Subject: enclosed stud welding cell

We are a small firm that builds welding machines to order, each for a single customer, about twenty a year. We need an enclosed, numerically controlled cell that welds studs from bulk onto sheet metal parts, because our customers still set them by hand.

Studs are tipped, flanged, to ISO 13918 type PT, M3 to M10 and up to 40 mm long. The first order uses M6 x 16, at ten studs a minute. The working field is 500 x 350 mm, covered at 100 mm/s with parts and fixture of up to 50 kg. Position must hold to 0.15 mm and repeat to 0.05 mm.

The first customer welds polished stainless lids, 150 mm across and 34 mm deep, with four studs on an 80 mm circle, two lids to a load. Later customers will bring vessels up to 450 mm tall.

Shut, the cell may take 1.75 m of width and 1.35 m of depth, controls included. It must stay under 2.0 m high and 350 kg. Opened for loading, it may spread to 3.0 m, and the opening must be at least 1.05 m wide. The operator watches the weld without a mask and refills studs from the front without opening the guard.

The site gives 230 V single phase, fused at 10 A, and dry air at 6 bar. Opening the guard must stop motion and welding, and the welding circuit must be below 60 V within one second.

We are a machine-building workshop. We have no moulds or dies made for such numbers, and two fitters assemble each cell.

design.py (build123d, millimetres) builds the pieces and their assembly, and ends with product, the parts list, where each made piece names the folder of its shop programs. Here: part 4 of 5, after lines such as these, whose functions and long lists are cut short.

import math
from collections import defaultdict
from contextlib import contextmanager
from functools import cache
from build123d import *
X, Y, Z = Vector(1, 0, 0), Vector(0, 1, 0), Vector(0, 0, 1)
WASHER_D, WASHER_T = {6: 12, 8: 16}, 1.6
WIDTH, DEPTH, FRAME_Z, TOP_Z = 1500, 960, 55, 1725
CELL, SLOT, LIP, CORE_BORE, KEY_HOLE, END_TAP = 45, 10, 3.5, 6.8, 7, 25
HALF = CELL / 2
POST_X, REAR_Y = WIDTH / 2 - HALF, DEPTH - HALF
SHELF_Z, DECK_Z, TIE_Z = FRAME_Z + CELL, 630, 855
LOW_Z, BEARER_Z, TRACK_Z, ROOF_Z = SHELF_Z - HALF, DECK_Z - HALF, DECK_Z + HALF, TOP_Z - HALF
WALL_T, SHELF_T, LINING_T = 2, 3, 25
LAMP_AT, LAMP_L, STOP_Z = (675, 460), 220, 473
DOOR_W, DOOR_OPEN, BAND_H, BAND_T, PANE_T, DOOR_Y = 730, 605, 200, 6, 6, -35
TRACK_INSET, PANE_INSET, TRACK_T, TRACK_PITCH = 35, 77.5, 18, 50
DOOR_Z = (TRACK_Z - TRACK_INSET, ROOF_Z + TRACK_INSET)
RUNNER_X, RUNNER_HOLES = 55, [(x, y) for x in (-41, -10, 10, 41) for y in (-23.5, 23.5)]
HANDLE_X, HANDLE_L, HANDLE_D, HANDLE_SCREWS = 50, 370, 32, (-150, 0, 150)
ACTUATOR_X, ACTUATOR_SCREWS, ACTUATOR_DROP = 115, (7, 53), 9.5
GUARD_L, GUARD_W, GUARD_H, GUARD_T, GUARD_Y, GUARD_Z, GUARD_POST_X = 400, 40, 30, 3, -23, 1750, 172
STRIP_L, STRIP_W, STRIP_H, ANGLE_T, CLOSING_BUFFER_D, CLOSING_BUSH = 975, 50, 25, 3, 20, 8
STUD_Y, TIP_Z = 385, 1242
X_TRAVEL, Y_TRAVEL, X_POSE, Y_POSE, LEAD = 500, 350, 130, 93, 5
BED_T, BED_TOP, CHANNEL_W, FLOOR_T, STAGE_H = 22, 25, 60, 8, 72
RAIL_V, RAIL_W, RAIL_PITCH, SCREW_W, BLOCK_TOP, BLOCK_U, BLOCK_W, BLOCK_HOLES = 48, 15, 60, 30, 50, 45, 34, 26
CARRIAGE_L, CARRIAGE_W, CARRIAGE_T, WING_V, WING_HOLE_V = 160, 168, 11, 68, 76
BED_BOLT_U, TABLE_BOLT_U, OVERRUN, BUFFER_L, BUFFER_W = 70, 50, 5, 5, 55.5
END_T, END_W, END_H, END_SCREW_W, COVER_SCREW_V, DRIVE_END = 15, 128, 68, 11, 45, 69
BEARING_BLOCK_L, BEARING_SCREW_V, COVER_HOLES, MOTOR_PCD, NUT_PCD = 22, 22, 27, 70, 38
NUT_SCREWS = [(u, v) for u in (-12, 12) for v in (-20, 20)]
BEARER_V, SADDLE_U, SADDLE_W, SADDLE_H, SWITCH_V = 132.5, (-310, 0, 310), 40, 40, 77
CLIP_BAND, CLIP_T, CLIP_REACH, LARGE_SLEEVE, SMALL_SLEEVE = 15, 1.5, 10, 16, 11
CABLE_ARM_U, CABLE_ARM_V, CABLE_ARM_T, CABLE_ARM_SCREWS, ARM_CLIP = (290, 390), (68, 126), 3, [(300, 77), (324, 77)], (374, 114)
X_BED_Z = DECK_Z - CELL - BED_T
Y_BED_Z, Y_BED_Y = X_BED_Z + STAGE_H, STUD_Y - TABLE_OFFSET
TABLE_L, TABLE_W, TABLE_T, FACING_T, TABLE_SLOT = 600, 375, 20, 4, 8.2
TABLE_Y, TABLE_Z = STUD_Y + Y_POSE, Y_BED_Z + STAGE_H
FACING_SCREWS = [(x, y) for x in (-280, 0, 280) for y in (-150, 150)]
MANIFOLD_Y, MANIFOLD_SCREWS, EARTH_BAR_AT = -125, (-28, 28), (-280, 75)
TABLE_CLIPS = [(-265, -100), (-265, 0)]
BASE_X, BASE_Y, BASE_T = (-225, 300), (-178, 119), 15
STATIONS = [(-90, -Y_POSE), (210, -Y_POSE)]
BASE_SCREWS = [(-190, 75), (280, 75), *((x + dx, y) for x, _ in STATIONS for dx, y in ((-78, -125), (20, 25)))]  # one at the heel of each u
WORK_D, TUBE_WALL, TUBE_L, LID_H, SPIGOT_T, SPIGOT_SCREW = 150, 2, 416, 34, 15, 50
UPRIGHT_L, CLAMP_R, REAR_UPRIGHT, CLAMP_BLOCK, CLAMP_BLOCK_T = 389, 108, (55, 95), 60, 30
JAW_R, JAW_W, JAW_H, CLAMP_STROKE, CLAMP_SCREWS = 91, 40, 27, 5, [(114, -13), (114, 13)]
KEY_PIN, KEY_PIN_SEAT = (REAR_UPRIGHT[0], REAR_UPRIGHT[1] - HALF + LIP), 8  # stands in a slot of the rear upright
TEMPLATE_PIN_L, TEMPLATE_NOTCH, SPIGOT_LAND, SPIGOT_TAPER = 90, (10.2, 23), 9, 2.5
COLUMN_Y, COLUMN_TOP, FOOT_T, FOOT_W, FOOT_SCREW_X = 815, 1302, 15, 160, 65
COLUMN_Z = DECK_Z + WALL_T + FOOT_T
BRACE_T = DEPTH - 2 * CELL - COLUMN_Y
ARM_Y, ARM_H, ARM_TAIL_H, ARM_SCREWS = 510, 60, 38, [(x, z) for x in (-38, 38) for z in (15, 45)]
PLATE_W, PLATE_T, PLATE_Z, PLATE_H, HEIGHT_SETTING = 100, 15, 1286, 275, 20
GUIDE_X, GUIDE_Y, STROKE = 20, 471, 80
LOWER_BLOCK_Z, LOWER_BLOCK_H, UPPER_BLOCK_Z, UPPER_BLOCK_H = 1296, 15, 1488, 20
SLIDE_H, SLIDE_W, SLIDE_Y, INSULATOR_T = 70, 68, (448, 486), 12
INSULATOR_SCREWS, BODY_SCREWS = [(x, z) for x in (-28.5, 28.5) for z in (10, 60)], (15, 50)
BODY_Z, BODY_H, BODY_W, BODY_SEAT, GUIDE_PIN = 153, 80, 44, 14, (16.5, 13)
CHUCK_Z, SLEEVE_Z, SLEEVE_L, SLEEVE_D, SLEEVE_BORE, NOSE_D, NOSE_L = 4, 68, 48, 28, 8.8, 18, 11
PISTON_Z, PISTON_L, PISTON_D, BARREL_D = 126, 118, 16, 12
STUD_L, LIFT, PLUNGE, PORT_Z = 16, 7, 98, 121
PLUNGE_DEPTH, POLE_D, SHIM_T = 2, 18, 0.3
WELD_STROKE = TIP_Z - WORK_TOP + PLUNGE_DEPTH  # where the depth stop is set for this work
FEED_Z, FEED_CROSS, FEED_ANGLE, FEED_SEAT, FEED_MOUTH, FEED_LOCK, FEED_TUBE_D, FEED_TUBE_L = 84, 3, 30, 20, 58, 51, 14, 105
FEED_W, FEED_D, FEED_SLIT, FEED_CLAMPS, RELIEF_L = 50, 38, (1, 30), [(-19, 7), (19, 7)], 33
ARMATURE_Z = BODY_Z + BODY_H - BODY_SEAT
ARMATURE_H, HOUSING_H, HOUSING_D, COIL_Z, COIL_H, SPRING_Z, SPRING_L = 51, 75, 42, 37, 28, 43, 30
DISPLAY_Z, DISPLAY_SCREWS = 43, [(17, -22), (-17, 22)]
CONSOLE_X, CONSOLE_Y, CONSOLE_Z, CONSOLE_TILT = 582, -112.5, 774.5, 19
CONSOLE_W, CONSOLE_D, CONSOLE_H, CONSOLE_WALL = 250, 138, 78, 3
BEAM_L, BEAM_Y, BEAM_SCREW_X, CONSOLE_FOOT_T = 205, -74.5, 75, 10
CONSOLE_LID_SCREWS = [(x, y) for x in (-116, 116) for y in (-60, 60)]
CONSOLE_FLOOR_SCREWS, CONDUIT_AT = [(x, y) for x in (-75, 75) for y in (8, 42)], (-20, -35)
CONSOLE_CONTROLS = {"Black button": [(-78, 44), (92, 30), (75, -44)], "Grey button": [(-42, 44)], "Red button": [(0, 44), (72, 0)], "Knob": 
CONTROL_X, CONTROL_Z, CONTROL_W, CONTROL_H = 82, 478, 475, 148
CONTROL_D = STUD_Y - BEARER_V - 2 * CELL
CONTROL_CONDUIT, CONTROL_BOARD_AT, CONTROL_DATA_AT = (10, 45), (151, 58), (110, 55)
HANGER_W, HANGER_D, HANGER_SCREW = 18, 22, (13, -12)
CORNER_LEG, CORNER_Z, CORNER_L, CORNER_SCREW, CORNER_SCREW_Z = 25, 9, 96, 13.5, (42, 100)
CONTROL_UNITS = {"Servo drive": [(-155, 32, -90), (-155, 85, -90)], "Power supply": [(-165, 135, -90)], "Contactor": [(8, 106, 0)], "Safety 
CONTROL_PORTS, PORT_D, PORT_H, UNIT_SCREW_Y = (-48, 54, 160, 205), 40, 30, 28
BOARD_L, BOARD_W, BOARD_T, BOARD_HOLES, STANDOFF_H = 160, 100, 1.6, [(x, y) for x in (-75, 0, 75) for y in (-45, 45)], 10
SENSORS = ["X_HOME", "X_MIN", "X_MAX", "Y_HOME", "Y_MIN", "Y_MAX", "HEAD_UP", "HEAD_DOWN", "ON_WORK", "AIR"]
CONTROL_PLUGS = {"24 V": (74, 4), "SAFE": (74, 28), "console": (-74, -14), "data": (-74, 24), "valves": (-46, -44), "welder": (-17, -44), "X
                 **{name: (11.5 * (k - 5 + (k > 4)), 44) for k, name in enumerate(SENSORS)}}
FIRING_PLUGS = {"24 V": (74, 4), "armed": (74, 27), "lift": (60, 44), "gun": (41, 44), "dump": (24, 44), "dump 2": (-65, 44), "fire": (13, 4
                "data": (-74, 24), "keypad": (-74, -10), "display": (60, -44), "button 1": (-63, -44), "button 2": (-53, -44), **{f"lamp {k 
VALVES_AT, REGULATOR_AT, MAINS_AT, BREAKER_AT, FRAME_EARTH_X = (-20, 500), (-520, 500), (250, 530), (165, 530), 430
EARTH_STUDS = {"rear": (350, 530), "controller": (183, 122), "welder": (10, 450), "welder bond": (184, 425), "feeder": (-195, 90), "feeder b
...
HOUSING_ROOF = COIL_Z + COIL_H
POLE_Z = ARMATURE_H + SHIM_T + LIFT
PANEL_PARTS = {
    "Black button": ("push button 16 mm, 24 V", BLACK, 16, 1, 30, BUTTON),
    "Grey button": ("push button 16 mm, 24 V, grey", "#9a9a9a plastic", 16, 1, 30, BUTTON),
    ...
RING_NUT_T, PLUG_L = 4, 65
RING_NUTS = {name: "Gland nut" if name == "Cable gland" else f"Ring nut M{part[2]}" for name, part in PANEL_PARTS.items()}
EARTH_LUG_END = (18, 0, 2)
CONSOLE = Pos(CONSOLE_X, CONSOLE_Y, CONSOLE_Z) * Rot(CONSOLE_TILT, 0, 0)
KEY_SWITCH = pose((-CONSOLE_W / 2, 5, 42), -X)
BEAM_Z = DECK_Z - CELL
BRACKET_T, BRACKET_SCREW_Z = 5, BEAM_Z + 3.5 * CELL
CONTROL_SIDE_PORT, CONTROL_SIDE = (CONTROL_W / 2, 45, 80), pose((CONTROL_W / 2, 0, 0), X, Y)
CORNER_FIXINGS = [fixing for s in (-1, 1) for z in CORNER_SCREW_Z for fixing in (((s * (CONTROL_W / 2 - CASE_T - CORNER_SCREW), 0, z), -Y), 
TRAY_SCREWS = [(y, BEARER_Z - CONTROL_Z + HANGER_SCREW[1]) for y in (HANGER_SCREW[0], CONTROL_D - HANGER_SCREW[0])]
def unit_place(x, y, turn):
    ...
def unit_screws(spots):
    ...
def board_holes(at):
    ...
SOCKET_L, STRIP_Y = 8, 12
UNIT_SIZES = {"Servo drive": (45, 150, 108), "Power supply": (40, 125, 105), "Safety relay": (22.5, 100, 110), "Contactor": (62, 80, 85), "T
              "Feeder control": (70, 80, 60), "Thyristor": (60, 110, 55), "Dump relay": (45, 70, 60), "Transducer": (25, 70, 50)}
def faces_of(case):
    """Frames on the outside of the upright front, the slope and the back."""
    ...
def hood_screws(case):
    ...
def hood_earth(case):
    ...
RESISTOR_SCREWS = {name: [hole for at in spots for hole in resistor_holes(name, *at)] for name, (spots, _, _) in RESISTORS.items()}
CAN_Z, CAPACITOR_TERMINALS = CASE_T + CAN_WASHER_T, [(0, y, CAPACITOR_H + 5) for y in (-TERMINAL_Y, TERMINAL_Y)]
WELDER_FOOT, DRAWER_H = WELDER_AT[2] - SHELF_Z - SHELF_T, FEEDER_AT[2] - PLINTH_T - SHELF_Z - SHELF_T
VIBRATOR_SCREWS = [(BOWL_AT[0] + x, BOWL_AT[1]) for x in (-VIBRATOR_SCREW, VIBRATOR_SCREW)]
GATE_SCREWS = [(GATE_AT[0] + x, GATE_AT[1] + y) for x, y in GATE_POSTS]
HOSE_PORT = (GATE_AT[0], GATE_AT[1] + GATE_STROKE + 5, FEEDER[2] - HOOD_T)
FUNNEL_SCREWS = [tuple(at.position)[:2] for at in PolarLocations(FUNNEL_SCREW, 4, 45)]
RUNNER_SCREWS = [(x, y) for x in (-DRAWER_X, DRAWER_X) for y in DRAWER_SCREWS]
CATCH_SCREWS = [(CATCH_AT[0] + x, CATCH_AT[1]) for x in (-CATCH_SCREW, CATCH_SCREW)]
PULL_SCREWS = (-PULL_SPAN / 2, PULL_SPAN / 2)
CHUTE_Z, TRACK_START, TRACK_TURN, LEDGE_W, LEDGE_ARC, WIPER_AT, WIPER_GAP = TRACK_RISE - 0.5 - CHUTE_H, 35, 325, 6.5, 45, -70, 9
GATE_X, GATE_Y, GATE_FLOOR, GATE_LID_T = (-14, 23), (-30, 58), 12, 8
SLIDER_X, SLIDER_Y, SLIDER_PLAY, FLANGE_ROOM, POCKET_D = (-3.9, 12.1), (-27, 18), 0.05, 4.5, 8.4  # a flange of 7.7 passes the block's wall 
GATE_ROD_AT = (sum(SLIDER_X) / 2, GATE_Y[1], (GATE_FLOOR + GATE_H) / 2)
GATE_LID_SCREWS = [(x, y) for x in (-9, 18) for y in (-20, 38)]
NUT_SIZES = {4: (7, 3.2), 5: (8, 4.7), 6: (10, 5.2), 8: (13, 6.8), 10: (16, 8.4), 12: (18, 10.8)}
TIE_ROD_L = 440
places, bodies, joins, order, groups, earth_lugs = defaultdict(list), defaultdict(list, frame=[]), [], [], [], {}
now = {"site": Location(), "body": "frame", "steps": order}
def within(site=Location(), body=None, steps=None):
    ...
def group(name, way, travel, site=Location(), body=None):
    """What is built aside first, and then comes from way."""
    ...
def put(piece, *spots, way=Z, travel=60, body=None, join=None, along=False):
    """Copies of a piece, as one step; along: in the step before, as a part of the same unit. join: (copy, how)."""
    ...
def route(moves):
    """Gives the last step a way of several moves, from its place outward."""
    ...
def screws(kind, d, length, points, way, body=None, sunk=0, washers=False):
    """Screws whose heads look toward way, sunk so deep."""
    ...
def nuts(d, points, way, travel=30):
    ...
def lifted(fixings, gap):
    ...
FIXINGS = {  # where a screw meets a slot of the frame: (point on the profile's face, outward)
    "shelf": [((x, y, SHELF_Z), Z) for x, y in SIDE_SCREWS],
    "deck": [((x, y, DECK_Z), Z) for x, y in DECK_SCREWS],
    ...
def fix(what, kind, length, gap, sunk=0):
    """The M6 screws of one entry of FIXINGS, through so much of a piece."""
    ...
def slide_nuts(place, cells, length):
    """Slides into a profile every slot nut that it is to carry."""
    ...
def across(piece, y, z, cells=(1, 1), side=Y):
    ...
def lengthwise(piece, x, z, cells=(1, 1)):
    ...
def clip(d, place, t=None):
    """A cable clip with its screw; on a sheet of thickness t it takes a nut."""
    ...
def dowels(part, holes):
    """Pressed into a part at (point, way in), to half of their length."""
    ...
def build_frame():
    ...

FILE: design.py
def build_stage(axis, travel, u, carried, bolts):
    """A bed with its rails, screw, carriage, motor and cover; the carriage stands at u."""
    end, turning, on_screw = reach(travel), f"{axis} screw", lambda at: pose((at, 0, SCREW_W), X)
    screw = f"{axis} ball screw-1"
    with group("bed", Z, 60):
        dowels(put(f"{axis} bed"), bed_dowels(travel))
        put(f"{axis} rail", *[(0, v, BED_T) for v in (-RAIL_V, RAIL_V)])
        screws("Cap", 4, 20, [(a, v, BED_T + 9.7) for a in rail_holes(travel) for v in (-RAIL_V, RAIL_V)], Z)
        with group("screw set", Z, 80):
            put(f"{axis} ball screw", on_screw(0), body=turning)
            put(f"{axis} ball nut", on_screw(u - 20), body=carried, along=True)
            put("Nut housing", on_screw(u), way=X, travel=end - u + 80, body=carried)
            screws("Cap", 5, 20, [(u - 30, v, SCREW_W + w) for v, w in NUT_HOLES], -X, carried)
            put("Bearing block", on_screw(end), way=X)
            for at in (end + 6, end + 14):
                put("Thrust bearing inner", on_screw(at), way=X, body=turning)
                put("Thrust bearing outer", on_screw(at), along=True)
            put("Bearing cover", on_screw(end + BEARING_BLOCK_L), way=X)
            screws("Button", 3, 8, [(end + BEARING_BLOCK_L + 2, v, SCREW_W + w) for v, w in square(COVER_HOLES)], X)
            put("Lock nut", on_screw(end + BEARING_BLOCK_L), way=X, body=turning)
            put("Axis buffer", pose((end, 0, BUFFER_W), -X), way=-X, travel=15)
            put("Idle bearing inner", on_screw(-end - 11), way=-X, travel=20, body=turning)
            put("Idle bearing outer", on_screw(-end - 11), along=True)
            put("Circlip", on_screw(-end - 12), way=-X, travel=10, body=turning, join=(screw, "snap"))
        screws("Cap", 5, 45, [(end + BEARING_BLOCK_L / 2, v, SCREW_W + 16) for v in (-BEARING_SCREW_V, BEARING_SCREW_V)], Z)
        with group("idle end", -X, 30):
            put("Idle plate", pose((-end, 0, SCREW_W), -X, -Y))
            put("Axis buffer", pose((-end, 0, BUFFER_W), X), way=X, travel=15)
        screws("Cap", 6, 20, [(-end - END_T + 7, v, END_SCREW_W) for v in (-RAIL_V, RAIL_V)], -X)
    screws("Cap", 6, 25, level(bolts, BED_SEAT), Z)
    put("Guide block", *[(u + a, v, BED_T) for a, v in BLOCK_PLACES], way=X, travel=end - u + 160, body=carried)
    coupling = put("Coupling", on_screw(end + 35), way=X, body=turning, join=(screw, "clamp"))
    put("Motor plate", on_screw(end + DRIVE_END), way=X, travel=30)
    flange = end + DRIVE_END + END_T
    screws("Cap", 6, 20, [(flange - 7, v, END_SCREW_W) for v in (-RAIL_V, RAIL_V)], X)
    put("Servo motor", pose((flange, 0, SCREW_W), -X, -Y), way=X, travel=40)
    put("Servo shaft", pose((flange, 0, SCREW_W), -X, -Y), body=turning, along=True, join=(coupling, "clamp"))
    screws("Cap", 5, 20, [(flange + 7, v, SCREW_W + w) for v, w in MOTOR_HOLES], X, sunk=70)
    put("Axis switch", *level(switch_places(travel), BED_TOP))
    screws("Cap", 3, 20, level(switch_places(travel), BED_TOP + 14), Z)
    with within(Pos(u, 0, BLOCK_TOP), carried):
        with group("carriage", Z, 60):
            carriage = put("Carriage")
            dowels(carriage, [(point, Z) for point in level(NUT_DOWELS + BLOCK_STOPS)])
            put("Dowel", *[(0, v, WING_H - 9) for v in (-WING_HOLE_V, WING_HOLE_V)], join=(carriage, "press"))
        screws("Cap", 4, 10, level(BLOCK_SCREWS, CARRIAGE_T - 5.5), Z)
        screws("Cap", 5, 16, level(NUT_SCREWS, CARRIAGE_T - 5.5), Z)
    put(f"{axis} cover", (0, 0, END_H))
    screws("Button", 4, 8, level(cover_screws(travel), END_H + 1), Z)


def build_panel(frame, parts, t):
    """Buttons and sockets, each with its ring nut behind a panel of thickness t."""
    with within(frame):
        for name, points in parts.items():
            plate = 2 if name == "Main switch" else 0
            if plate:
                put("Switch plate", *level(points), travel=20)
            put(name, *level(points, plate), travel=PANEL_PARTS[name][4] + 10)
            put(RING_NUTS[name], *level(points, -t - RING_NUT_T), way=-Z, travel=PANEL_PARTS[name][4])


def earth_stud(name, point, inward, toward, t=CASE_T):
    """A stud for the protective earth through a wall, from its outside."""
    with within(pose(Vector(point) + inward * t, inward, toward)):
        screws("Button", 5, 12, [(0, 0, -t)], -Z)
        put("Earth lug", travel=20)
        nuts(5, [(0, 0, 0.8)], Z, 20)
        earth_lugs[name] = now["site"]


def build_unit(piece, spots):
    put(piece, *[unit_place(*spot) for spot in spots], travel=200)
    screws("Button", 4, 8, level(unit_screws(spots)), -Z)


def build_board(piece, at, case):
    put("Standoff", *level(board_holes(at)), way=-Z, travel=20, join=(case, "press"))
    put(piece, (*at, STANDOFF_H), travel=200)
    screws("Button", 3, 6, level(board_holes(at), STANDOFF_H + BOARD_T), Z)


def build_controller():
    for side in ("control front", "control rear"):
        put("Hanger", *[pose(point, Z, way.cross(Z)) for point, way in FIXINGS[side]], way=-Z)
        fix(side, "Cap", 20, 10, HANGER_D)
    with group("controller", -Z, 200, Pos(CONTROL_X, CELL, CONTROL_Z)):
        case = put("Controller case")
        build_panel(pose((*CONTROL_CONDUIT, 0), -Z), {"Conduit fitting": [(0, 0)]}, CASE_T)
        put("Corner angle", *[Pos(s * (CONTROL_W / 2 - CASE_T), CASE_T, CORNER_Z) * Rot(0, 0, 45 + 45 * s) for s in (-1, 1)], travel=CONTROL_H)
        for way in (-Y, -X, X):
            screws("Button", 4, 6, [point for point, w in CORNER_FIXINGS if w == way], way)
        earth_stud("controller", (*EARTH_STUDS["controller"], 0), Z, Y)
        put("Large grommet", *[pose((x, CONTROL_D, PORT_H), -Y) for x in CONTROL_PORTS], way=Y, travel=10)
        put("Small grommet", pose(CONTROL_SIDE_PORT, -X), way=X, travel=10)
        build_board("Control board", CONTROL_BOARD_AT, case)
        put("Data socket", CONTROL_SIDE * Pos(*CONTROL_DATA_AT), way=X, travel=20, join=(case, "snap"))
        for piece, spots in CONTROL_UNITS.items():
            build_unit(piece, spots)
    for s in (-1, 1):
        screws("Button", 5, 12, [(CONTROL_X + s * CONTROL_W / 2, CELL + y, CONTROL_Z + z) for y, z in TRAY_SCREWS], X * s)


def build_clamp(side, riser):
    """A clamp cylinder with its jaw, about the axis of the work."""
    body = f"jaw {len(places['Clamp rod']) + 1}"
    with group("clamp", Z, 80, Pos(0, 0, BASE_T + UPRIGHT_L + CLAMP_BLOCK_T + 14) * Rot(0, 0, side)):
        put("Clamp cylinder")
        put("Clamp rod", body=body, along=True)
        with within(body=body):
            put("Jaw", way=-X, travel=20)
            if riser:
                put("Lug riser")
                screws("Cap", 4, 40, level(LUG_RISER_SCREWS, LUG_RISER_Z[1]), Z)
            with within(Pos(*LUG_RISER_TAP, LUG_RISER_Z[1]) * Rot(0, 0, 70) if riser else pose(JAW_LUG, -Y, X)):
                put("Cable lug", travel=20)
                screws("Button", 6, 10, [(0, 0, 3)], Z)
    with within(Pos(0, 0, BASE_T + UPRIGHT_L + CLAMP_BLOCK_T + 23) * Rot(0, 0, side)):
        screws("Cap", 4, 35, level(CLAMP_SCREWS), Z)


def build_table():
    top = TABLE_T + FACING_T
    stops = [(-150, BASE_Y[1] + 6), (200, BASE_Y[1] + 6), (BASE_X[0] - 6, 25)]
    earth = [(EARTH_BAR_AT[0], EARTH_BAR_AT[1] + y) for y in EARTH_BAR_SCREWS]
    with group("table", Z, 60):
        put("Slotted plate")
        for at in TABLE_CLIPS:
            clip(SMALL_SLEEVE, pose((*at, 0), -Z, -X))
    screws("Cap", 6, 25, level(TABLE_BOLTS, TABLE_T - 7), Z)
    put("Table nut", *level(BASE_SCREWS + stops + earth, TABLE_T), way=-X, travel=TABLE_L)
    put("Table facing", (0, 0, TABLE_T))
    screws("Countersunk", 4, 12, level(FACING_SCREWS, top), Z)
    put("Stop pin", *level(stops, top))
    put("Earth bar", (*EARTH_BAR_AT, top))
    put("Insulating bush", *level(earth, top + EARTH_BAR_T), travel=20)
    screws("Cap", 6, 30, level(earth, top + EARTH_BAR_T + BUSH_FLANGE + WASHER_T), Z, washers=True)
    lugs = [(EARTH_BAR_AT[0], EARTH_BAR_AT[1] + y, top + EARTH_BAR_T) for y in EARTH_LUGS]
    put("Cable lug", *[Pos(*p) * Rot(0, 0, 0 if y else 180) for p, y in zip(lugs, EARTH_LUGS)])
    screws("Button", 6, 12, [Vector(p) + Z * 3 for p in lugs], Z)
    with within(pose((-TABLE_L / 2, MANIFOLD_Y, TABLE_T / 2), -X, -Y)):
        put("Air manifold")
        screws("Cap", 5, 35, [(x, 0, 25) for x in MANIFOLD_SCREWS], Z)
        put("Air fitting", *[(x, 0, 25) for x in MANIFOLD_PORTS], travel=20)
        put("Air fitting", *[pose((x, 15, 12), Y) for x in MANIFOLD_PORTS], way=Y, travel=20)
    with group("fixture", Z, 100, Pos(0, 0, top)):
        base = put("Fixture base")
        put("Key pin", *level(KEY_PINS, BASE_T - KEY_PIN_SEAT), join=(base, "press"))
        put("Upright", *level(UPRIGHTS, BASE_T))
        screws("Button", 8, 30, level(UPRIGHTS, 5), -Z, washers=True)
        put("Lower spigot", *level(STATIONS, BASE_T))
        screws("Cap", 6, 20, level(SPIGOT_SCREWS, 7), -Z, washers=True)
    with within(Pos(0, 0, top)):
        screws("Cap", 6, 20, level(BASE_SCREWS, BASE_T - 7), Z, washers=True)
        put("Tie rod", *level(STATIONS, BASE_T + 1 + TIE_ROD_L))
        put("Fixture cylinder", *level(STATIONS, BASE_T), travel=460)
        put("Upper spigot", *level(STATIONS, BASE_T + TUBE_L))
        nuts(10, level(STATIONS, BASE_T + TUBE_L + 15), Z)
        put("Clamp block", *[Pos(x, y, BASE_T + UPRIGHT_L) * Rot(0, 0, 180) for x, y in STATIONS], travel=100)
        for station in STATIONS:
            with group("clamp arm", Z, 100, Pos(*station, BASE_T + UPRIGHT_L)):
                arm = put("Clamp arm")
                put("Template pin", (*KEY_PIN, -KEY_PIN_SEAT), travel=TEMPLATE_PIN_L, join=(arm, "press"))
        screws("Cap", 8, 30, level(UPRIGHTS, BASE_T + UPRIGHT_L + CLAMP_BLOCK_T - 21), Z, washers=True)
        for k, station in enumerate(STATIONS, 1):
            with within(Pos(*station, 0)):
                build_clamp(180, riser=True)
                build_clamp(0, riser=False)
                work = put("Workpiece", (0, 0, BASE_T + TUBE_L + 3), travel=80, join=(f"Upper spigot-{k}", "rests"))
                put("Template", (0, 0, BASE_T + TUBE_L + LID_H), join=(work, "rests"))

def build_head():
    with within(Pos(0, STUD_Y, TIP_Z)):
        housing = put("Head body", (0, 0, BODY_Z))
        put("Piston bushing", (0, 0, BODY_Z + 34), way=-Z, travel=80, join=(housing, "press"))
        put("Piston bushing", (0, 0, BODY_Z + 2), way=-Z, join=(housing, "press"))
        with within(body="piston"):
            with group("piston", Z, PISTON_L):
                piston = put("Piston", (0, 0, PISTON_Z))
                with group("plunger", Z, PISTON_Z + PISTON_L, body="plunger"):
                    plunger = put("Plunger", (0, 0, PISTON_Z))
                    put("Push pin", (0, 0, STUD_L), way=-Z, travel=20, join=(plunger, "press"))
                    put("Plunger seal", (0, 0, PISTON_Z + SEAL_Z), travel=15)
                with group("armature", Z, 40, Pos(0, 0, ARMATURE_Z)):
                    armature = put("Armature", join=(piston, "glue"))  # a removable thread sealant
                    pipe = put("Air pipe", (0, 0, AIR_PIPE_Z), join=(armature, "glue"))
                    put("Pole shim", (0, 0, ARMATURE_H), travel=90, join=(armature, "glue"))
            with group("feed block", -Z, 170, Pos(0, 0, FEED_Z)):
                feed = put("Feed block", join=(piston, "glue"))  # the same sealant keeps the plunger's air in
                put("Guide pin", (*GUIDE_PIN, FEED_H - 11), join=(feed, "press"))
                put("Air fitting", pose((FEED_W / 2, 0, FEED_PORT_Z), X), way=X, travel=20)
                with within(pose((0, FEED_D / 2, FEED_PORT_Z), Y, X)):
                    put("Cable lug", travel=20)
                    screws("Button", 6, 12, [(0, 0, 3)], Z)
            with within(Pos(0, 0, FEED_Z)):
                put("Pin seal", (0, 0, SLEEVE_TOP + PIN_SEAL_H / 2), way=-Z, travel=130)
                put("Guide sleeve", way=-Z, travel=130, join=(feed, "clamp"))
                tube = put("Feed tube", pose(feed_point(FEED_SEAT), FEED_WAY), way=FEED_WAY, travel=45)
                screws("Cap", 5, 30, [(x, 5.5 - FEED_D / 2, z) for x, z in FEED_CLAMPS], -Y)
                put("Hose coupling", pose(feed_point(FEED_SEAT + FEED_TUBE_L), FEED_WAY), way=FEED_WAY, travel=25, join=(tube, "press"))  # a toothed collet
                put("Lock knob", pose(feed_point(FEED_LOCK) - Y * FEED_TUBE_D / 2, -Y), way=-Y, travel=25)
            chuck = put("Chuck", (0, 0, CHUCK_Z), way=-Z, travel=70)
            put("Chuck nut", (0, 0, SLEEVE_Z - 10), way=-Z, travel=90)
            put("Stud", way=-Z, travel=25, join=(chuck, "clamp"))
        with within(Pos(0, 0, ARMATURE_Z)):
            with group("solenoid", Z, 130):
                cup = put("Coil housing")
                put("Lift coil", (0, 0, COIL_Z), way=-Z, travel=70, join=(cup, "glue"))
            put("Lift screw", (0, 0, POLE_Z), travel=70)
            screws("Set", 4, 10, [(0, POLE_D / 2 + 10, HOUSING_ROOF + 3)], Y)
            put("Plunge spring", (0, 0, SPRING_Z), travel=90)
            put("Spring screw", (0, 0, SPRING_Z + SPRING_L))
            put("Tube union", (0, 0, AIR_PIPE_Z + AIR_PIPE_L), travel=20, body="piston", join=(pipe, "press"))  # a toothed collet
            put("Adjuster cap", (0, 0, HOUSING_H - 4), travel=70, join=(cup, "press"))
    with within(pose((0, SLIDE_Y[0], SLIDE_Z), -Y, X)):
        put("Insulator", way=-Z, travel=20)
        screws("Button", 6, 16, [(0, z, 6.5) for z in BODY_SCREWS], -Z, washers=True)


UNION = pose(UNION_CLIP, -X, Y)


def build_column():
    with group("column", Z, 100):
        put("Column", (0, COLUMN_Y, COLUMN_Z))
        slide_nuts(Pos(0, COLUMN_Y, COLUMN_Z), (2, 2), COLUMN_TOP - COLUMN_Z)
        with within(Pos(0, COLUMN_Y, COLUMN_Z - FOOT_T)):
            put("Column foot", way=-Z)
            screws("Cap", 8, 30, level(cores(2, 2), 8.5), -Z)
        put("Column brace", pose((0, COLUMN_Y + CELL, TIE_Z + HALF), Y), way=Y)
        fix("brace", "Cap", 35, 25)
        with group("hose union", -X, 30, UNION):
            holder = put(CLIPS[LARGE_SLEEVE])
            put("Hose union", pose(clip_centre(LARGE_SLEEVE), Y), way=Y, travel=40, join=(holder, "clamp"))
        fix("union", "Button", 12, CLIP_T)
    fix("column", "Cap", 20, WALL_T + FOOT_T - 7)
    fix("tie", "Cap", 35, 25, BRACE_T + 2 * CELL)
    with within(Pos(0, COLUMN_Y, COLUMN_TOP)):
        put("Arm")
        screws("Cap", 8, 50, level(cores(2, 2), 28), Z)
    with group("head slide", -Y, 30, body="slide plate"):
        put("Slide plate", pose((0, ARM_Y, PLATE_Z), -Y, X))
        with within(Pos(0, GUIDE_Y, 0)):
            with group("guide", -Y, 30):
                lower = put("Lower rod block", (0, 0, LOWER_BLOCK_Z))
                stop = screws("Set", 8, 60, [(0, 0, SLIDE_Z - WELD_STROKE - 60)], -Z, "depth stop")
                lock = nuts(8, [(0, 0, LOWER_BLOCK_Z + LOWER_BLOCK_H)], Z, 60)
                put("Guide rod", *[(x, 0, LOWER_BLOCK_Z + 0.5) for x in (-GUIDE_X, GUIDE_X)], join=(lower, "press"))
                with group("slide carriage", Z, 120, body="head"):
                    carriage = put("Slide carriage", (0, 0, SLIDE_Z))
                    put("Slide bushing", *[(x, 0, SLIDE_Z + 7.5) for x in (-GUIDE_X, GUIDE_X)], travel=80, join=(carriage, "press"))
                put("Upper rod block", (0, 0, UPPER_BLOCK_Z))
                with group("slide cylinder", Z, 60):
                    put("Slide cylinder", (0, 0, UPPER_BLOCK_Z + UPPER_BLOCK_H))
                    put("Slide rod", (0, 0, UPPER_BLOCK_Z + UPPER_BLOCK_H), body="head", along=True)
                    put("Rod nut", (0, 0, SLIDE_Z + SLIDE_H), way=-Z, travel=30, body="head")
        screws("Cap", 5, 20, [(x, ARM_Y - 6, z) for x in (-GUIDE_X, GUIDE_X) for z in BLOCK_SCREW_Z], Y)
    screws("Cap", 6, 30, [(x, PLATE_Y - WASHER_T, COLUMN_TOP + z) for x, z in ARM_SCREWS], -Y, washers=True)  # the washers bridge the slots
    clamp = f"Washer M6-{len(places['Washer M6'])}"
    with within(body="head"):
        with group("head", -Y, 40):
            build_head()
        screws("Cap", 5, 20, [(x, SLIDE_Y[0] - INSULATOR_T, SLIDE_Z + z) for x, z in INSULATOR_SCREWS], -Y)
        with within(pose((0, STUD_Y - BODY_W / 2, TIP_Z + BODY_Z + DISPLAY_Z), -Y, X)):
            put("Travel display", travel=20)
            put("Display digits", (-7, -14.5, 17), along=True)
            screws("Cap", 3, 16, level(DISPLAY_SCREWS, 10), Z)
    return clamp, stop, lock


def build_enclosure(posts):
    with group("roof", Z, 100):
        put("Roof", (0, DEPTH / 2, TOP_Z - CELL - WALL_T))
        put("Small grommet", (*RISER, TOP_Z - CELL - WALL_T), travel=10)
        put("Chamber lamp", (*LAMP_AT, TOP_Z - CELL - WALL_T), way=-Z)
        screws("Button", 4, 8, [(LAMP_AT[0] + x, LAMP_AT[1] + y, TOP_Z - CELL) for x, y in LAMP_SCREWS], Z)
        for s in (-1, 1):
            with group("top side rail", Z, 60):
                lengthwise("Side rail", s * POST_X, ROOF_Z)
        fix("roof", "Button", 12, WALL_T)
    for y in (HALF, REAR_Y):
        with group("top rail", Z, 100):
            across("Long rail", y, ROOF_Z)
    for k, post in enumerate(posts):
        put("Post cap", (*tuple(places["Post"][k].position)[:2], TOP_Z), travel=20, join=(post, "press"))
    for s in (-1, 1):
        with group("wall", X * s, 60, pose((s * WIDTH / 2, DEPTH / 2, 0), X * s, Y * s)):
            panel = put("Side panel")
            put("Lining", (0, 0, -LINING_T), way=-Z, join=(panel, "glue"))
        fix(("wall", s), "Button", 12, WALL_T)
    with group("rear wall", Y, 100, pose((0, DEPTH + WALL_T, 0), -Y, X)):
        put("Rear panel")
        earth_stud("rear", (*EARTH_STUDS["rear"], 0), Z, -X)
        build_panel(Rot(0, 180, 0), {"Cable gland": [(-MAINS_AT[0], MAINS_AT[1]), (70 - REGULATOR_AT[0], REGULATOR_AT[1])], "Breaker": [(-BREAKER_AT[0], BREAKER_AT[1])]}, WALL_T)
        for piece, (at, holes) in REAR_UNITS.items():
            put(piece, (*at, WALL_T))
            screws("Button", 5, 10, [(at[0] + x, at[1] + y, 0) for x, y in holes], -Z)
    fix("rear", "Button", 12, WALL_T)
    put("Stop box", pose((POST_X, -27, STOP_Z), -Y, Z), way=-Y, travel=90)
    put("Stop button", pose((POST_X, -27, STOP_Z), -Y, Z), along=True)
    fix("stop", "Cap", 20, 10, 49)


def build_doors():
    put("Door track", *[pose((0, 0, z), -Y, X) for z in (TRACK_Z, ROOF_Z)], way=-Y)
    fix("tracks", "Cap", 20, TRACK_T - 7)
    put("Gap strip", *[pose((s * (POST_X - STRIP_FACE - ANGLE_T), 0, DOOR_MID), Z * -s, X * s) for s in (-1, 1)], way=-Y)
    fix("strips", "Button", 12, ANGLE_T)
    for s, body in ((-1, "left door"), (1, "right door")):
        put("Door runner", *[pose((s * (DOOR_OPEN + RUNNER_X), 0, z), -Y, X) for z in (TRACK_Z, ROOF_Z)], way=X * s, travel=200, body=body)
    put("Door buffer", *[pose(p, -Y) for p in lifted(FIXINGS["buffers"], TRACK_T)], way=-Y)
    fix("buffers", "Cap", 35, TRACK_T + 7)
    for s, hand in ((-1, "Left"), (1, "Right")):
        edge, body = s * DOOR_OPEN, f"{hand.lower()} door"
        with group("door", -Y, 60, body=body):
            put("Door pane", pose((edge, DOOR_Y + PANE_T, DOOR_MID), -Y, X * s))
            put(f"{hand} upper band", pose((edge, DOOR_Y, DOOR_Z[1]), -Y, -X), way=-Y)
            put(f"{hand} lower band", pose((edge, DOOR_Y, DOOR_Z[0]), -Y, X), way=-Y)
            screws("Button", 5, 12, [(edge + s * x, DOOR_Y + PANE_T, DOOR_MID + z) for x, z in PANE_HOLES if (x, z) not in CLOSING_HOLES], Y)
            buffers = [Vector(edge + s * x, DOOR_Y + PANE_T, DOOR_MID + z) for x, z in CLOSING_HOLES]
            put("Closing buffer", *[pose(point, Y) for point in buffers], way=Y, travel=20)
            screws("Button", 5, 20, [point + Y * CLOSING_BUSH for point in buffers], Y)
            put("Door handle", Pos(edge + s * HANDLE_X, DOOR_Y, DOOR_MID) * Rot(0, 0, 180), way=-Y)
            screws("Button", 5, 16, [(edge + s * HANDLE_X, DOOR_Y + PANE_T, DOOR_MID + z) for z in HANDLE_SCREWS], Y)
            put("Door actuator", pose((edge + s * ACTUATOR_X, DOOR_Y + 15 * (s > 0), DOOR_Z[1]), Y * -s, X * s), way=Y)
            screws("Button", 4, 16, [(edge + s * (ACTUATOR_X + x), DOOR_Y - BAND_T, DOOR_Z[1] - ACTUATOR_DROP) for x in ACTUATOR_SCREWS], -Y)
        screws("Countersunk", 5, 16, [(edge + s * RUNNER_X + x, DOOR_Y - BAND_T, z + dz) for x, dz in RUNNER_HOLES for z in (TRACK_Z, ROOF_Z)], -Y, body)
    put("Guard post", *lifted(FIXINGS["guard"], 0))
    fix("guard", "Cap", 20, 10)
    with within(Pos(0, GUARD_Y, GUARD_Z)):
        with group("switch guard", Z, 60):
            put("Switch guard")
            put("Door switch", *[(s * DOOR_SWITCH_X, 0, GUARD_H - GUARD_T) for s in (-1, 1)], way=-Z)
            screws("Button", 4, 10, GUARD_SWITCH_HOLES, Z)
        screws("Cap", 5, 50, [Vector(p) + Y * GUARD_POST_T for p in GUARD_POST_HOLES], Y)
        nuts(5, [Vector(p) - Y * GUARD_T for p in GUARD_POST_HOLES], -Y)
        route([Y * -12, Z * -18, Y * -50])


def build_console():
    place = pose((CONSOLE_X - BEAM_L / 2, BEAM_Y, BEAM_Z + 2 * CELL), X)
    with group("console", -Y, 160):
        beam = put("Console beam", place)
        slide_nuts(place, (1, 4), BEAM_L)
        for s in (-1, 1):
            put("Beam cap", pose((CONSOLE_X + s * BEAM_L / 2, BEAM_Y, BEAM_Z + 2 * CELL), X * s), way=X * s, join=(beam, "press"))
        put("Console foot", (CONSOLE_X, 0, BEAM_Z - CONSOLE_FOOT_T), way=-Z)
        fix("beam foot", "Button", 20, CONSOLE_FOOT_T)
        put("Console bracket", (CONSOLE_X, CONSOLE_Y, CONSOLE_Z))
        fix("bracket", "Button", 16, BRACKET_T)
        with within(CONSOLE):
            with group("console case", Z, 60):
                case = put("Console case")
                put("Insert", *level(CONSOLE_LID_SCREWS, CONSOLE_H), join=(case, "press"))
                build_panel(pose((*CONDUIT_AT, 0), -Z), {"Conduit fitting": [(0, 0)]}, 4)
                build_panel(KEY_SWITCH, {"Key switch": [(0, 0)]}, CONSOLE_WALL)
            screws("Button", 5, 10, level(CONSOLE_FLOOR_SCREWS, 4), Z)
            with group("console lid", Z, 60, Pos(0, 0, CONSOLE_H)):
                put("Console lid")
                build_panel(Pos(0, 0, 2), CONSOLE_CONTROLS, 2)
            screws("Button", 4, 8, level(CONSOLE_LID_SCREWS, CONSOLE_H + 2), Z)
    fix("console", "Button", 20, CONSOLE_FOOT_T)


def open_case(name, case):
    chassis = put(f"{name} chassis")
    for s in (-1, 1):
        put("Clinch nut", *[pose((s * (case[0] / 2 - HOOD_T - CASE_T), y, z), X * -s) for y, z in hood_screws(case)], join=(chassis, "press"))
        route([X * (-10 * s), Y * 20, Z * case[2]])
    return chassis


def close_case(name, case, fit_out=None):
    with group("hood", Z, case[2] + 20):
        put(f"{name} hood")
        earth_stud(f"{name} hood", hood_earth(case), -X, -Y, HOOD_T)
        if fit_out:
            fit_out()
    for s in (-1, 1):
        screws("Button", 4, 6, [(s * case[0] / 2, y, z) for y, z in hood_screws(case)], X * s)


def build_welder(shelf):
    front, slope, back = faces_of(WELDER)
    with group("welder", -Y, WELDER[1] + 150, Pos(*WELDER_AT)):
        case = open_case("Welder", WELDER)
        for foot in put("Welder foot", *[(x, y, 0) for x in (-165, 165) for y in (55, 470)], way=-Z, join=(case, "glue")):
            joins.append([foot, shelf, "rests"])
        for frame, parts in ((front, WELDER_FRONT), (slope, WELDER_SLOPE)):
            build_panel(frame, parts, CASE_T)
        for piece, holes in RESISTOR_SCREWS.items():  # before the rear sockets, which overhang one of them
            put(piece, *level(RESISTORS[piece][0], CASE_T), travel=200)
            screws("Button", 4, 10, level(holes), -Z)
            nuts(4, level(holes, CASE_T + 3), Z)
        build_panel(back, WELDER_REAR, CASE_T)
        with within(slope):
            put("Text display", (*LCD_AT, 0), join=(case, "snap"))
            put("Keypad", (*KEYPAD_AT, 0), join=(case, "glue"))
        put("Data socket", front * Pos(*DATA_AT), way=-Y, join=(case, "snap"))
        with within(back * Pos(*FAN_AT)):
            put("Fan", (0, 0, -CASE_T - 25), way=-Z)
            screws("Button", 4, 12, level(square(FAN_HOLES)), Z)
        for name in ("welder", "welder bond"):
            earth_stud(name, (*EARTH_STUDS[name], 0), Z, Y if name == "welder" else -Y)
        build_board("Firing board", WELD_BOARD_AT, case)
        for piece, spots in WELDER_UNITS.items():
            build_unit(piece, spots)
        put("Charger", (*CHARGER_AT, CASE_T), travel=200)
        screws("Button", 8, 16, [(*CHARGER_AT, 0)], -Z)
        put("Can washer", *level(CAPACITORS, CASE_T), travel=200)
        put("Capacitor", *level(CAPACITORS, CAN_Z), travel=200)
        put("Can nut", *[pose(point, -Z) for point in level(CAPACITORS)], way=-Z, travel=20)
        for (_, y, z), lugs in zip(CAPACITOR_TERMINALS, (BUSBAR_LUGS, BUSBAR_LUGS[:1])):  # plus, minus
            with group("busbar", Z, 60, Pos(0, CAPACITORS[0][1] + y, CAN_Z + z)):
                put("Busbar")
                put("Cable lug", *[Pos(x, 0, 3) * Rot(0, 0, math.copysign(90, y)) for x in lugs], travel=20)
                screws("Button", 6, 16, [(x, 0, 6) for x in lugs], Z)
                nuts(6, [(x, 0, 0) for x in lugs], -Z)
        screws("Cap", 5, 12, [(x, y + dy, CAN_Z + z + 3) for x, y in CAPACITORS for _, dy, z in CAPACITOR_TERMINALS], Z)
        close_case("Welder", WELDER)
        with within(back):
            put("Welding plug", *level(WELDER_REAR["Welding socket"]), travel=30)
            put("Control plug", *level(WELDER_REAR["Control socket"]), travel=30)


def build_filler():
    put("Hose grommet", HOSE_PORT, travel=10)
    with within(Pos(*BOWL_AT, FEEDER[2] - HOOD_T)):
        with group("funnel", -Z, FEEDER[2]):
            funnel = put("Filler funnel")
            put("Insert", *level(FUNNEL_SCREWS), join=(funnel, "press"))
        screws("Button", 4, 6, level(FUNNEL_SCREWS, HOOD_T), Z)
        put("Feeder lid", (0, 0, HOOD_T - LID_T), travel=20, join=(funnel, "rests"))


def build_feeder():
    front, slope, back = faces_of(FEEDER)
    strike = [(STRIKE_AT[0] + x, STRIKE_AT[1] + y) for x, y in STRIKE_SCREWS]
    put("Catch strike", (*STRIKE_AT, SHELF_Z + SHELF_T), travel=20)
    screws("Button", 4, 10, level(strike, SHELF_Z + SHELF_T + 2), Z)
    nuts(4, level(strike, SHELF_Z), -Z)
    with group("feeder", -Y, DRAWER_L + 250, Pos(*FEEDER_AT), "feeder"):
        case = open_case("Feeder", FEEDER)
        build_panel(slope, FEEDER_SLOPE, CASE_T)
        build_panel(back, FEEDER_REAR, CASE_T)
        put("Rocker switch", front * Pos(*ROCKER_AT), way=-Y, join=(case, "snap"))
        for name in ("feeder", "feeder bond"):
            earth_stud(name, (EARTH_STUDS[name][0], FEEDER[1], EARTH_STUDS[name][1]), -Y, X)
        build_unit("Feeder control", [TRIAC_AT])
        put("Vibrator", (*BOWL_AT, CASE_T), travel=300)
        screws("Button", 6, 12, level(VIBRATOR_SCREWS), -Z)
        with group("bowl", Z, 200, Pos(*BOWL_AT, CASE_T + VIBRATOR_H) * Rot(0, 0, -90)):
            put("Feeder bowl")
            put("Feed chute", (CHUTE_R, 0, CHUTE_Z), way=Y, travel=100)
            screws("Cap", 4, 12, [(CHUTE_R, y, CHUTE_Z - 6) for y in CHUTE_SCREWS], -Z)
        route([Z * 20, Y * 20, Z * 200])
        put("Bowl washer", (*BOWL_AT, CASE_T + VIBRATOR_H + 8))
        screws("Cap", 8, 25, [(*BOWL_AT, CASE_T + VIBRATOR_H + 11)], Z)
        with group("escapement", Z, 300, Pos(*GATE_AT, GATE_Z)):
            put("Escapement block")
            put("Spacer bolt", *level(GATE_POSTS, CASE_T - GATE_Z), way=-Z)
            put("Escapement cylinder", pose(GATE_ROD_AT, Y), way=Y)
            stem = put("Escapement rod", pose(GATE_ROD_AT, Y), body="escapement", along=True)
            with within(body="escapement"):
                nuts(4, [(GATE_ROD_AT[0], SLIDER_Y[1] + NUT_SIZES[4][1], GATE_ROD_AT[2])], -Y, 15)  # it locks the rod in the slider
                put("Escapement slider", way=-Y, join=(stem, "glue"))  # a removable thread lock
            put("Air fitting", pose((0, GATE_STROKE, 0), -Z), way=-Z, travel=20)
            put("Escapement lid", (0, 0, GATE_H))
            screws("Cap", 4, 16, level(GATE_LID_SCREWS, GATE_H + GATE_LID_T), Z)
            put("Hose fitting", (0, GATE_STROKE, GATE_H + GATE_LID_T), travel=20)
        route([X * 20, Y * 40, Z * 300])
        screws("Button", 6, 12, level(GATE_SCREWS), -Z)
        with group("drawer", -Z, 60):
            slides = [(x, 0, -PLINTH_T - DRAWER_H) for x in (-DRAWER_X, DRAWER_X)]
            put("Feeder plinth")
            put("Drawer runner", *slides, way=-Z)
            put("Drawer rail", *slides, body="frame", along=True)
            screws("Cap", 5, 20, level(RUNNER_SCREWS, -PLINTH_T / 2), Z)
        screws("Cap", 6, 12, level(PLINTH_SCREWS, CASE_T), Z)
        with within(pose((PULL_X, 0, -PLINTH_T / 2), -Y, X)):
            with group("pull plate", Z, 60):
                put("Pull plate")
                put("Drawer catch", (*CATCH_AT, 0), way=-Z, travel=20)
                screws("Button", 4, 20, level(CATCH_SCREWS, PULL_PLATE_T), Z)
            put("Pull handle", (0, 0, PULL_PLATE_T))
            screws("Cap", 6, 35, [(x, 0, PULL_PLATE_T + 10) for x in PULL_SCREWS], Z)
        close_case("Feeder", FEEDER, build_filler)
    for end, out in enumerate((-Y, Y)):
        screws("Button", 6, 16, lifted(FIXINGS["drawer"][end::2], SHELF_T + DRAWER_FLOOR), Z)
        route([Z * 2 * DRAWER_H, out * 250])


def build():
    posts, shelf = build_frame()
    with group("X axis", -Z, 120, Pos(0, STUD_Y, X_BED_Z)):
        put("Saddle", *[(u, 0, 0) for u in SADDLE_U])
        build_stage("X", X_TRAVEL, X_POSE, "X carriage", X_BED_BOLTS)
    fix("saddles", "Cap", 25, SADDLE_H - SADDLE_STEP)
    build_controller()
    with group("deck", Z, TOP_Z):
        put("Deck", (0, 0, DECK_Z))
        for d, at, angle in DECK_CLIPS:
            clip(d, clip_place(d, at, angle, DECK_Z + WALL_T), WALL_T)
    fix("deck", "Button", 12, WALL_T)
    put("Deck grommet", *level(DECK_PORTS, DECK_Z), travel=10)
    put("Small grommet", (*RISER, DECK_Z), travel=10)
    with within(Pos(X_POSE, Y_BED_Y, Y_BED_Z) * Rot(0, 0, 90), "X carriage"):
        build_stage("Y", Y_TRAVEL, Y_POSE, "table", Y_BED_BOLTS)
        with group("cable arm", Z, 60, Pos(0, 0, BED_TOP)):
            put("Cable arm")
            clip(LARGE_SLEEVE, Pos(*ARM_CLIP, CABLE_ARM_T), CABLE_ARM_T)
        screws("Button", 4, 10, level(CABLE_ARM_SCREWS, BED_TOP + CABLE_ARM_T), Z)
    with within(Pos(X_POSE, TABLE_Y, TABLE_Z), "table"):
        build_table()
    settings = build_column()
    build_feeder()
    build_enclosure(posts)
    build_doors()
    build_console()
    build_welder(shelf)
    return settings


# Cables and hoses. A run is a list of points; a body's name in it says what carries the points that follow.
RUBBER, SIGNAL, BLUE_TUBE, EARTH, COPPER_LEAD = "black rubber", "#46484c plastic", "#2a7fc4 plastic", "#9bb52a plastic", "#c4978c plastic"


def carried(run):
    body = "frame"
    for item in run:
        if isinstance(item, str):
            body = item
        else:
            yield body, Vector(item)


def hanging(*run):
    """A free curve through the points, but for the second and the last but one, which only aim its ends: (body, point, heading)."""
    spots = list(carried(run))
    steps = [(b[1] - a[1]).normalized() for a, b in zip(spots, spots[1:])]
    ways = [steps[0], *((a + b).normalized() for a, b in zip(steps[1:-1], steps[2:-1])), steps[-1]]
    return [(body, point, way) for (body, point), way in zip([spots[0], *spots[2:-2], spots[-1]], ways)]


def laid(*run, r=60):
    """Straight from corner to corner, each corner rounded as far as there is room, to r."""
    spots = list(carried(run))
    legs = [b[1] - a[1] for a, b in zip(spots, spots[1:])]
    turns = [0, *(math.tan(math.radians(a.get_angle(b)) / 2) for a, b in zip(legs, legs[1:])), 0]
    radii = [min(r, leg.length / max(a + b, 0.01)) for leg, a, b in zip(legs, turns, turns[1:])]
    path = [(*spots[0], legs[0].normalized())]
    for k, (body, corner) in enumerate(spots[1:], 1):
        ends = [(legs[k - 1], -1), (legs[k], 1)] if k < len(legs) else [(legs[-1], 0)]
        for leg, side in ends:
            point = corner + leg.normalized() * (side * turns[k] * min(radii[k - 1:k + 1]))
            if (point - path[-1][1]).length > 1:
                path.append((body, point, leg.normalized()))
    return path


def cable(d, finish, *paths):
    spots = [spot for path in paths for spot in path]
    spots = [b for a, b in zip([None, *spots], spots) if not a or (a[1] - b[1]).length > 1]
    return {"d": d, "finish": finish, "through": [[body, [round(v, 1) + 0.0 for v in point], [round(v, 3) + 0.0 for v in way]] for body, point, way in spots]}


def shifted(origin, *run):
    return [item if isinstance(item, str) else Vector(origin) + Vector(item) for item in run]


def backs(frame, parts, out=22):
    """Where a lead leaves each button, knob, lamp or socket of a panel."""
    return [[(frame * Pos(*at, -PANEL_PARTS[name][4] - k)).position for k in (0, out)] for name, points in parts.items() for at in points]


def over(point, z):
    return Vector(Vector(point).X, Vector(point).Y, z)


def arch(a, b, z):
    return [a, over(a, z), over(b, z), b]


def terminal(name, aside=0, k=0):
    """On top of a unit, in its case."""
    _, depth, height = UNIT_SIZES[name]
    spot = {**CONTROL_UNITS, **WELDER_UNITS, "Feeder control": [TRIAC_AT]}[name][k]
    return (unit_place(*spot) * Pos(aside, STRIP_Y - depth / 2, height)).position


def control_plug(name):
    return Vector(*CONTROL_BOARD_AT, STANDOFF_H + BOARD_T) + Vector(*CONTROL_PLUGS[name])


def firing_plug(name):
    return Vector(*WELD_BOARD_AT, STANDOFF_H + BOARD_T) + Vector(*FIRING_PLUGS[name])


def from_lug(place):
    return [(place * Pos(EARTH_LUG_END[0] + k, 0, EARTH_LUG_END[2])).position for k in (0, 14)]

CONTROL_AT, RED_LEAD, HOSE_R = Vector(CONTROL_X, CELL, CONTROL_Z), "#b3261e plastic", 130  # a stud of 40 passes a bend of that radius
DRIVE_PORT, POWER_PORT, SENSOR_PORT, SIGNAL_PORT = CONTROL_PORTS
LOOM_Z, WELL_Y, ARCH_Z, PLUG_Y = CONTROL_Z + PORT_H, 132, 136, WELDER_AT[1] + WELDER[1] + PLUG_L


def to_socket(name, lane, aside=0, k=0):
    """From a lane behind the controller into the socket of a drive or of the supply."""
    end = (unit_place(*CONTROL_UNITS[name][k]) * Pos(aside, UNIT_SIZES[name][1] / 2 + SOCKET_L, PORT_H - CASE_T)).position
    return shifted(CONTROL_AT, (DRIVE_PORT + aside, lane - CELL, PORT_H), (DRIVE_PORT + aside, end.Y, PORT_H), end)


def to_terminal(name, lane, aside=0):
    return shifted(CONTROL_AT, (POWER_PORT + aside / 2, lane - CELL, PORT_H), *arch((POWER_PORT + aside / 2, WELL_Y, PORT_H), terminal(name, aside), ARCH_Z))


def to_board(name, lane):
    port = SENSOR_PORT if name in SENSORS else SIGNAL_PORT
    return shifted(CONTROL_AT, (port, lane - CELL, PORT_H), *arch((port, WELL_Y, PORT_H), control_plug(name), 75))


def to_feeder(x, z=50):
    """The loop that lets the drawer out, and on through a gland."""
    return ["frame", (-110, 560, 440), (-200, 700, 420), (FEEDER_AT[0] + x, 700, 230), "feeder", *shifted(FEEDER_AT, (x, 440, z), (x, 275, z))]


def mains_cables():
    (x, z), (length, high, deep), lugs = MAINS_AT, MAINS_BOX, {name: from_lug(place) for name, place in earth_lugs.items()}
    front, breaker = DEPTH - deep, Vector(BREAKER_AT[0], DEPTH + WALL_T - PANEL_PARTS["Breaker"][4], BREAKER_AT[1])
    link = lambda d, finish, a, b, top=ARCH_Z: cable(d, finish, laid(*shifted(CONTROL_AT, *arch(a, b, top))))
    strip, relay = (lambda aside: terminal("Terminal strip", aside)), (lambda aside: terminal("Safety relay", aside))
    frame, gland = from_lug(places["Frame lug"][0]), Vector(WELDER_AT) + Vector(3, WELDER[1], 60)
    welder_hood, feeder_hood = ([lugs[name][1] - Y * 20, *reversed(lugs[name])] for name in ("Welder hood", "Feeder hood"))
    return [
        cable(10, RUBBER, laid((x, DEPTH + 23, z), (x, DEPTH - 20, z))),
        *[cable(4, RUBBER, laid((x - 35, front, z + dz), (x - 35, front - 25, z + dz), breaker + Vector(0, -25, dz / 3), breaker + Z * dz / 3)) for dz in (-9, 9)],
        cable(8, RUBBER, laid((x - 15, front, z - 22), (x - 15, 700, LOOM_Z), *to_terminal("Terminal strip", 560))),
        cable(3, EARTH, laid(*lugs["rear"], (x + length / 2 + 10, DEPTH - 12, z), (x + length / 2, DEPTH - 12, z))),
        cable(3, EARTH, laid(*frame, frame[1] + Vector(0, -20, -20), (x + 30, front - 22, z + 25), (x + 30, front, z + 25))),
        cable(3, EARTH, laid((x + 30, front, z - 22), (x + 30, 700, LOOM_Z), (CONTROL_X + SIGNAL_PORT, 400, LOOM_Z - 8), (CONTROL_X + SIGNAL_PORT - 8, 200, LOOM_Z - 8), *reversed(lugs["controller"]))),
        cable(3, EARTH, laid((x + 20, DEPTH - 20, z - high / 2), (x + 20, 900, 130), gland + Y * 120 - Z * 40, gland + Y * 60, gland - Y * 30, lugs["welder"][1] + Vector(0, 0, 14), *reversed(lugs["welder"]), r=12)),
        cable(3, EARTH, laid((x + 5, front, z - 30), (x + 5, 620, 470), *to_feeder(-156.5), lugs["feeder"][1] - Y * 35, *reversed(lugs["feeder"]))),
        cable(3, EARTH, laid(*lugs["welder bond"], lugs["welder bond"][1] + Vector(0, -20, 20), welder_hood[0] + Vector(-8, -25, -16), *welder_hood)),
        cable(3, EARTH, laid("feeder", *lugs["feeder bond"], lugs["feeder bond"][1] + Vector(30, -20, -5), feeder_hood[0] - X * 30, *feeder_hood)),
        *[link(5, RUBBER, strip(4 * k - 8), end) for k, end in enumerate((terminal("Servo drive"), terminal("Servo drive", k=1), terminal("Power supply"), terminal("Contactor", -20)))],
        *[link(4, SIGNAL, relay(0), end, ARCH_Z + 6) for end in (terminal("Servo drive", -7), terminal("Servo drive", -7, 1), terminal("Power supply", 7), terminal("Contactor", -12), control_plug("SAFE"))],
        link(4, RED_LEAD, terminal("Power supply", 13), control_plug("24 V"), ARCH_Z - 8),
        *[link(6, SIGNAL, terminal("Servo drive", -14, k), control_plug(f"{a} drive"), ARCH_Z + 10) for k, a in enumerate("XY")],
        cable(4, SIGNAL, laid(*shifted(CONTROL_AT, *((CONTROL_SIDE * Pos(*CONTROL_DATA_AT, -deep)).position for deep in (14, 36)), over(control_plug("data"), CONTROL_DATA_AT[1]), control_plug("data")))),
    ]


def axis_cables():
    found, x_switch_z, y_switch_z = [], X_BED_Z + BED_TOP + 8, Y_BED_Z + BED_TOP + 8
    ring = clip_centre(LARGE_SLEEVE)
    held = Vector(X_POSE - ARM_CLIP[1], Y_BED_Y + ARM_CLIP[0] + ring.X, Y_BED_Z + BED_TOP + CABLE_ARM_T + ring.Z)
    end, (port_x, port_y) = Vector(*AXIS_LOOP_END, DECK_Z + WALL_T + ring.Z), DECK_PORTS[2]
    mouth, turn = held + X * 12, (held.Y + end.Y) / 2
    # The loop rolls on the deck behind the Y bed, between its two clips
    loop = [("X carriage", mouth, -X), ("X carriage", held - X * 20, -X), ("X carriage", over(held - X * 140, end.Z + 1), -X), ("frame", Vector(-522, turn, end.Z), Y), ("frame", end - X * 80, X), ("frame", end + X * 12, X)]
    down = lambda dx, z: [end + X * 12, end + X * 30, (port_x + dx, port_y, end.Z + 8), (port_x + dx, port_y, z)]
    found.append(cable(LARGE_SLEEVE, RUBBER, loop))
    for d, u, aside in ((7, 30, 5), (5, 71, -3)):  # each motor's power and encoder
        x, y, lane = reach(X_TRAVEL) + DRIVE_END + END_T + u, Y_BED_Y + reach(Y_TRAVEL) + DRIVE_END + END_T + u, 290 + u / 3
        found.append(cable(d, RUBBER, laid((x, STUD_Y + 41, X_BED_Z + SCREW_W), (x, STUD_Y + 68, X_BED_Z + SCREW_W), (x, STUD_Y + 68, 505), (x - 90, lane, 505), *to_socket("Servo drive", lane, aside))))
        found.append(cable(d, RUBBER, laid("X carriage", (X_POSE - 41, y, Y_BED_Z + SCREW_W), (X_POSE - 50, y, Y_BED_Z + SCREW_W + 1), mouth + X * 24, mouth), loop, laid(*down(2 * aside, LOOM_Z), *to_socket("Servo drive", 600, aside, 1))))
    for name, (u, v) in zip(SENSORS[:3], switch_places(X_TRAVEL)):
        way, y, far = math.copysign(1, u), STUD_Y + v + 8, 440 if u > 0 else -372
        start = [(u + 9 * way, y - 6, x_switch_z), (u + 26 * way, y, x_switch_z), (far, y, x_switch_z)]
        found.append(cable(4, SIGNAL, laid(*start, (far, y - 8, 505), *to_board(name, 400))))
    for name, (u, v) in zip(SENSORS[3:6], switch_places(Y_TRAVEL)):
        x, y, lane = X_POSE - v, Y_BED_Y + u, X_POSE - CARRIAGE_W / 2 - 4
        start = [(x - 5, y, y_switch_z), (lane - 6, y + 2, y_switch_z), (lane, y + 30, held.Z), (lane, held.Y - 40, held.Z), (lane + 10, held.Y, held.Z), mouth]
        found.append(cable(4, SIGNAL, laid("X carriage", *start), loop, laid(*down(22, 505), (CONTROL_X + SENSOR_PORT - 60, 600, 505), *to_board(name, 480))))
    return found


def table_cables():
    top, found = TABLE_Z + TABLE_T + FACING_T, []
    bar_x, bar_y, lug_z = X_POSE + EARTH_BAR_AT[0], TABLE_Y + EARTH_BAR_AT[1], top + EARTH_BAR_T + 5
    manifold_x, manifold_y, manifold_z = X_POSE - TABLE_L / 2, TABLE_Y + MANIFOLD_Y, TABLE_Z + TABLE_T / 2
    down = {1: [(114, 110, -170), (112, 124, -350), (50, 152, -408)], 3: [(140, 106, -190), (218, 84, -350), (150, 150, -408), (0, 195, -408)]}
    for k, lug_y in enumerate(bar_y + y for y in EARTH_LUGS if y):
        axis, s = Vector(X_POSE + STATIONS[k // 2][0], STUD_Y, top + BASE_T + UPRIGHT_L + CLAMP_BLOCK_T + 14), (-1, 1)[k % 2]
        if s < 0:
            loop = [(-75, -84.5, 49), (-78.5, -94, 49), "table", (-88, -122, 5), (-92, -105, -68), (-122, -68, -102), (-146, -36, -68), (-148, 4, -38), (-140, 44, -72), (-134, 46, -215), (-132, 54, -335), (-90 - 60 * (k > 0), 100 + 50 * (k > 0), -395)]
        else:
            loop = [(109, -25, -6), (119, -27, -6), "table", (132, -52, -14), (124, -68, -56), (114, -46, -102), (106, -6, -118), (98, 28, -94), (100, 64, -70), (108, 100, -98), *down[k]]
        ends = [(-60 if k else -75, lug_y, lug_z + 13), (bar_x + 36, lug_y, lug_z), (bar_x + 26, lug_y, lug_z)]
        found.append(cable(8, COPPER_LEAD, hanging(f"jaw {k + 1}", *shifted(axis, *loop), *ends)))
        y, port = manifold_y - MANIFOLD_PORTS[k], axis + Vector(s * CLAMP_PORT, 0, 22)
        behind = [(0, 18, 17), (12 * s, 62, -10), (18 * s, 80, -110), (14 * s, 100, -270)]
        along = [(port.X - 60, 530, top + 70), (-60, 500, top + 85)] if k else []
        found.append(cable(4, BLUE_TUBE, hanging("table", port, port + Z * 5, *shifted(port, *behind), *along, (-140, 440 + 5 * k, top + 70), (manifold_x - 22, y + 24, top + 52), (manifold_x - 12, y, top + 22), (manifold_x - 12, y, top + 17))))
    # The air sleeve and the welding return each run from a clip under the table's left edge, clear of the Y bed, to a clip on the deck
    ring = clip_centre(SMALL_SLEEVE)
    air, weld = (Vector(X_POSE + x - ring.X, TABLE_Y + y, TABLE_Z - ring.Z) for x, y in TABLE_CLIPS)
    weld_end, air_end = (Vector(*at, DECK_Z + WALL_T + ring.Z) for at in TABLE_LOOP_ENDS)
    through = lambda body, at, way: [(body, at + way * 12 * s, way) for s in (-1, 1)]
    loop = lambda start, end, sag, *far: [*through("table", start, -Y), *hanging("table", start - Y * 12, start - Y * 20, start + Vector(sag), "frame", *level(far, end.Z + 1), end - Y * 60, end - Y * 12), *through("frame", end, Y)]
    down = lambda end, z: [end + Y * 12, end + Y * 18, (end.X, DECK_PORTS[3][1] + 8, end.Z + 15), (end.X, DECK_PORTS[3][1] + 8, z)]
    sleeve = loop(air, air_end, (-24, -50, -24), (-350, 190), (-530, 180), (-640, 320))
    for k, port in enumerate(MANIFOLD_PORTS):
        y, x = manifold_y - port, VALVES_AT[0] - 10 + 20 * (k // 2)
        round_manifold = [(manifold_x - 41, y, manifold_z), (manifold_x - 50, y, manifold_z), (manifold_x - 70 - 6 * k, y + 30, manifold_z - 5), (manifold_x - 50, 425, air.Z), (manifold_x - 5, 428, air.Z), air + Y * 20, air + Y * 12]
        found.append(cable(4, BLUE_TUBE, hanging("table", *round_manifold), sleeve, laid(*down(air_end, 490), (x, 800, 490), (x, 905, 490))))
    found.append(cable(SMALL_SLEEVE, RUBBER, sleeve))
    found.append(cable(SMALL_SLEEVE, RUBBER, hanging("table", (bar_x - 26, bar_y, lug_z), (bar_x - 36, bar_y, lug_z), (bar_x - 80, bar_y + 16, lug_z - 10), (bar_x - 92, bar_y + 64, lug_z - 30), (bar_x - 48, bar_y + 92, weld.Z), weld + Y * 118, weld + Y * 40, weld + Y * 12),
                       loop(weld, weld_end, (-26, -90, -34), (-330, 290), (-480, 250), (-600, 360)),
                       laid(*down(weld_end, 300), (weld_end.X, 820, 112), (WELDER_AT[0] + 100, 820, 112), (WELDER_AT[0] + 100, 660, 175), (WELDER_AT[0] + 100, PLUG_Y, 175))))
    return found
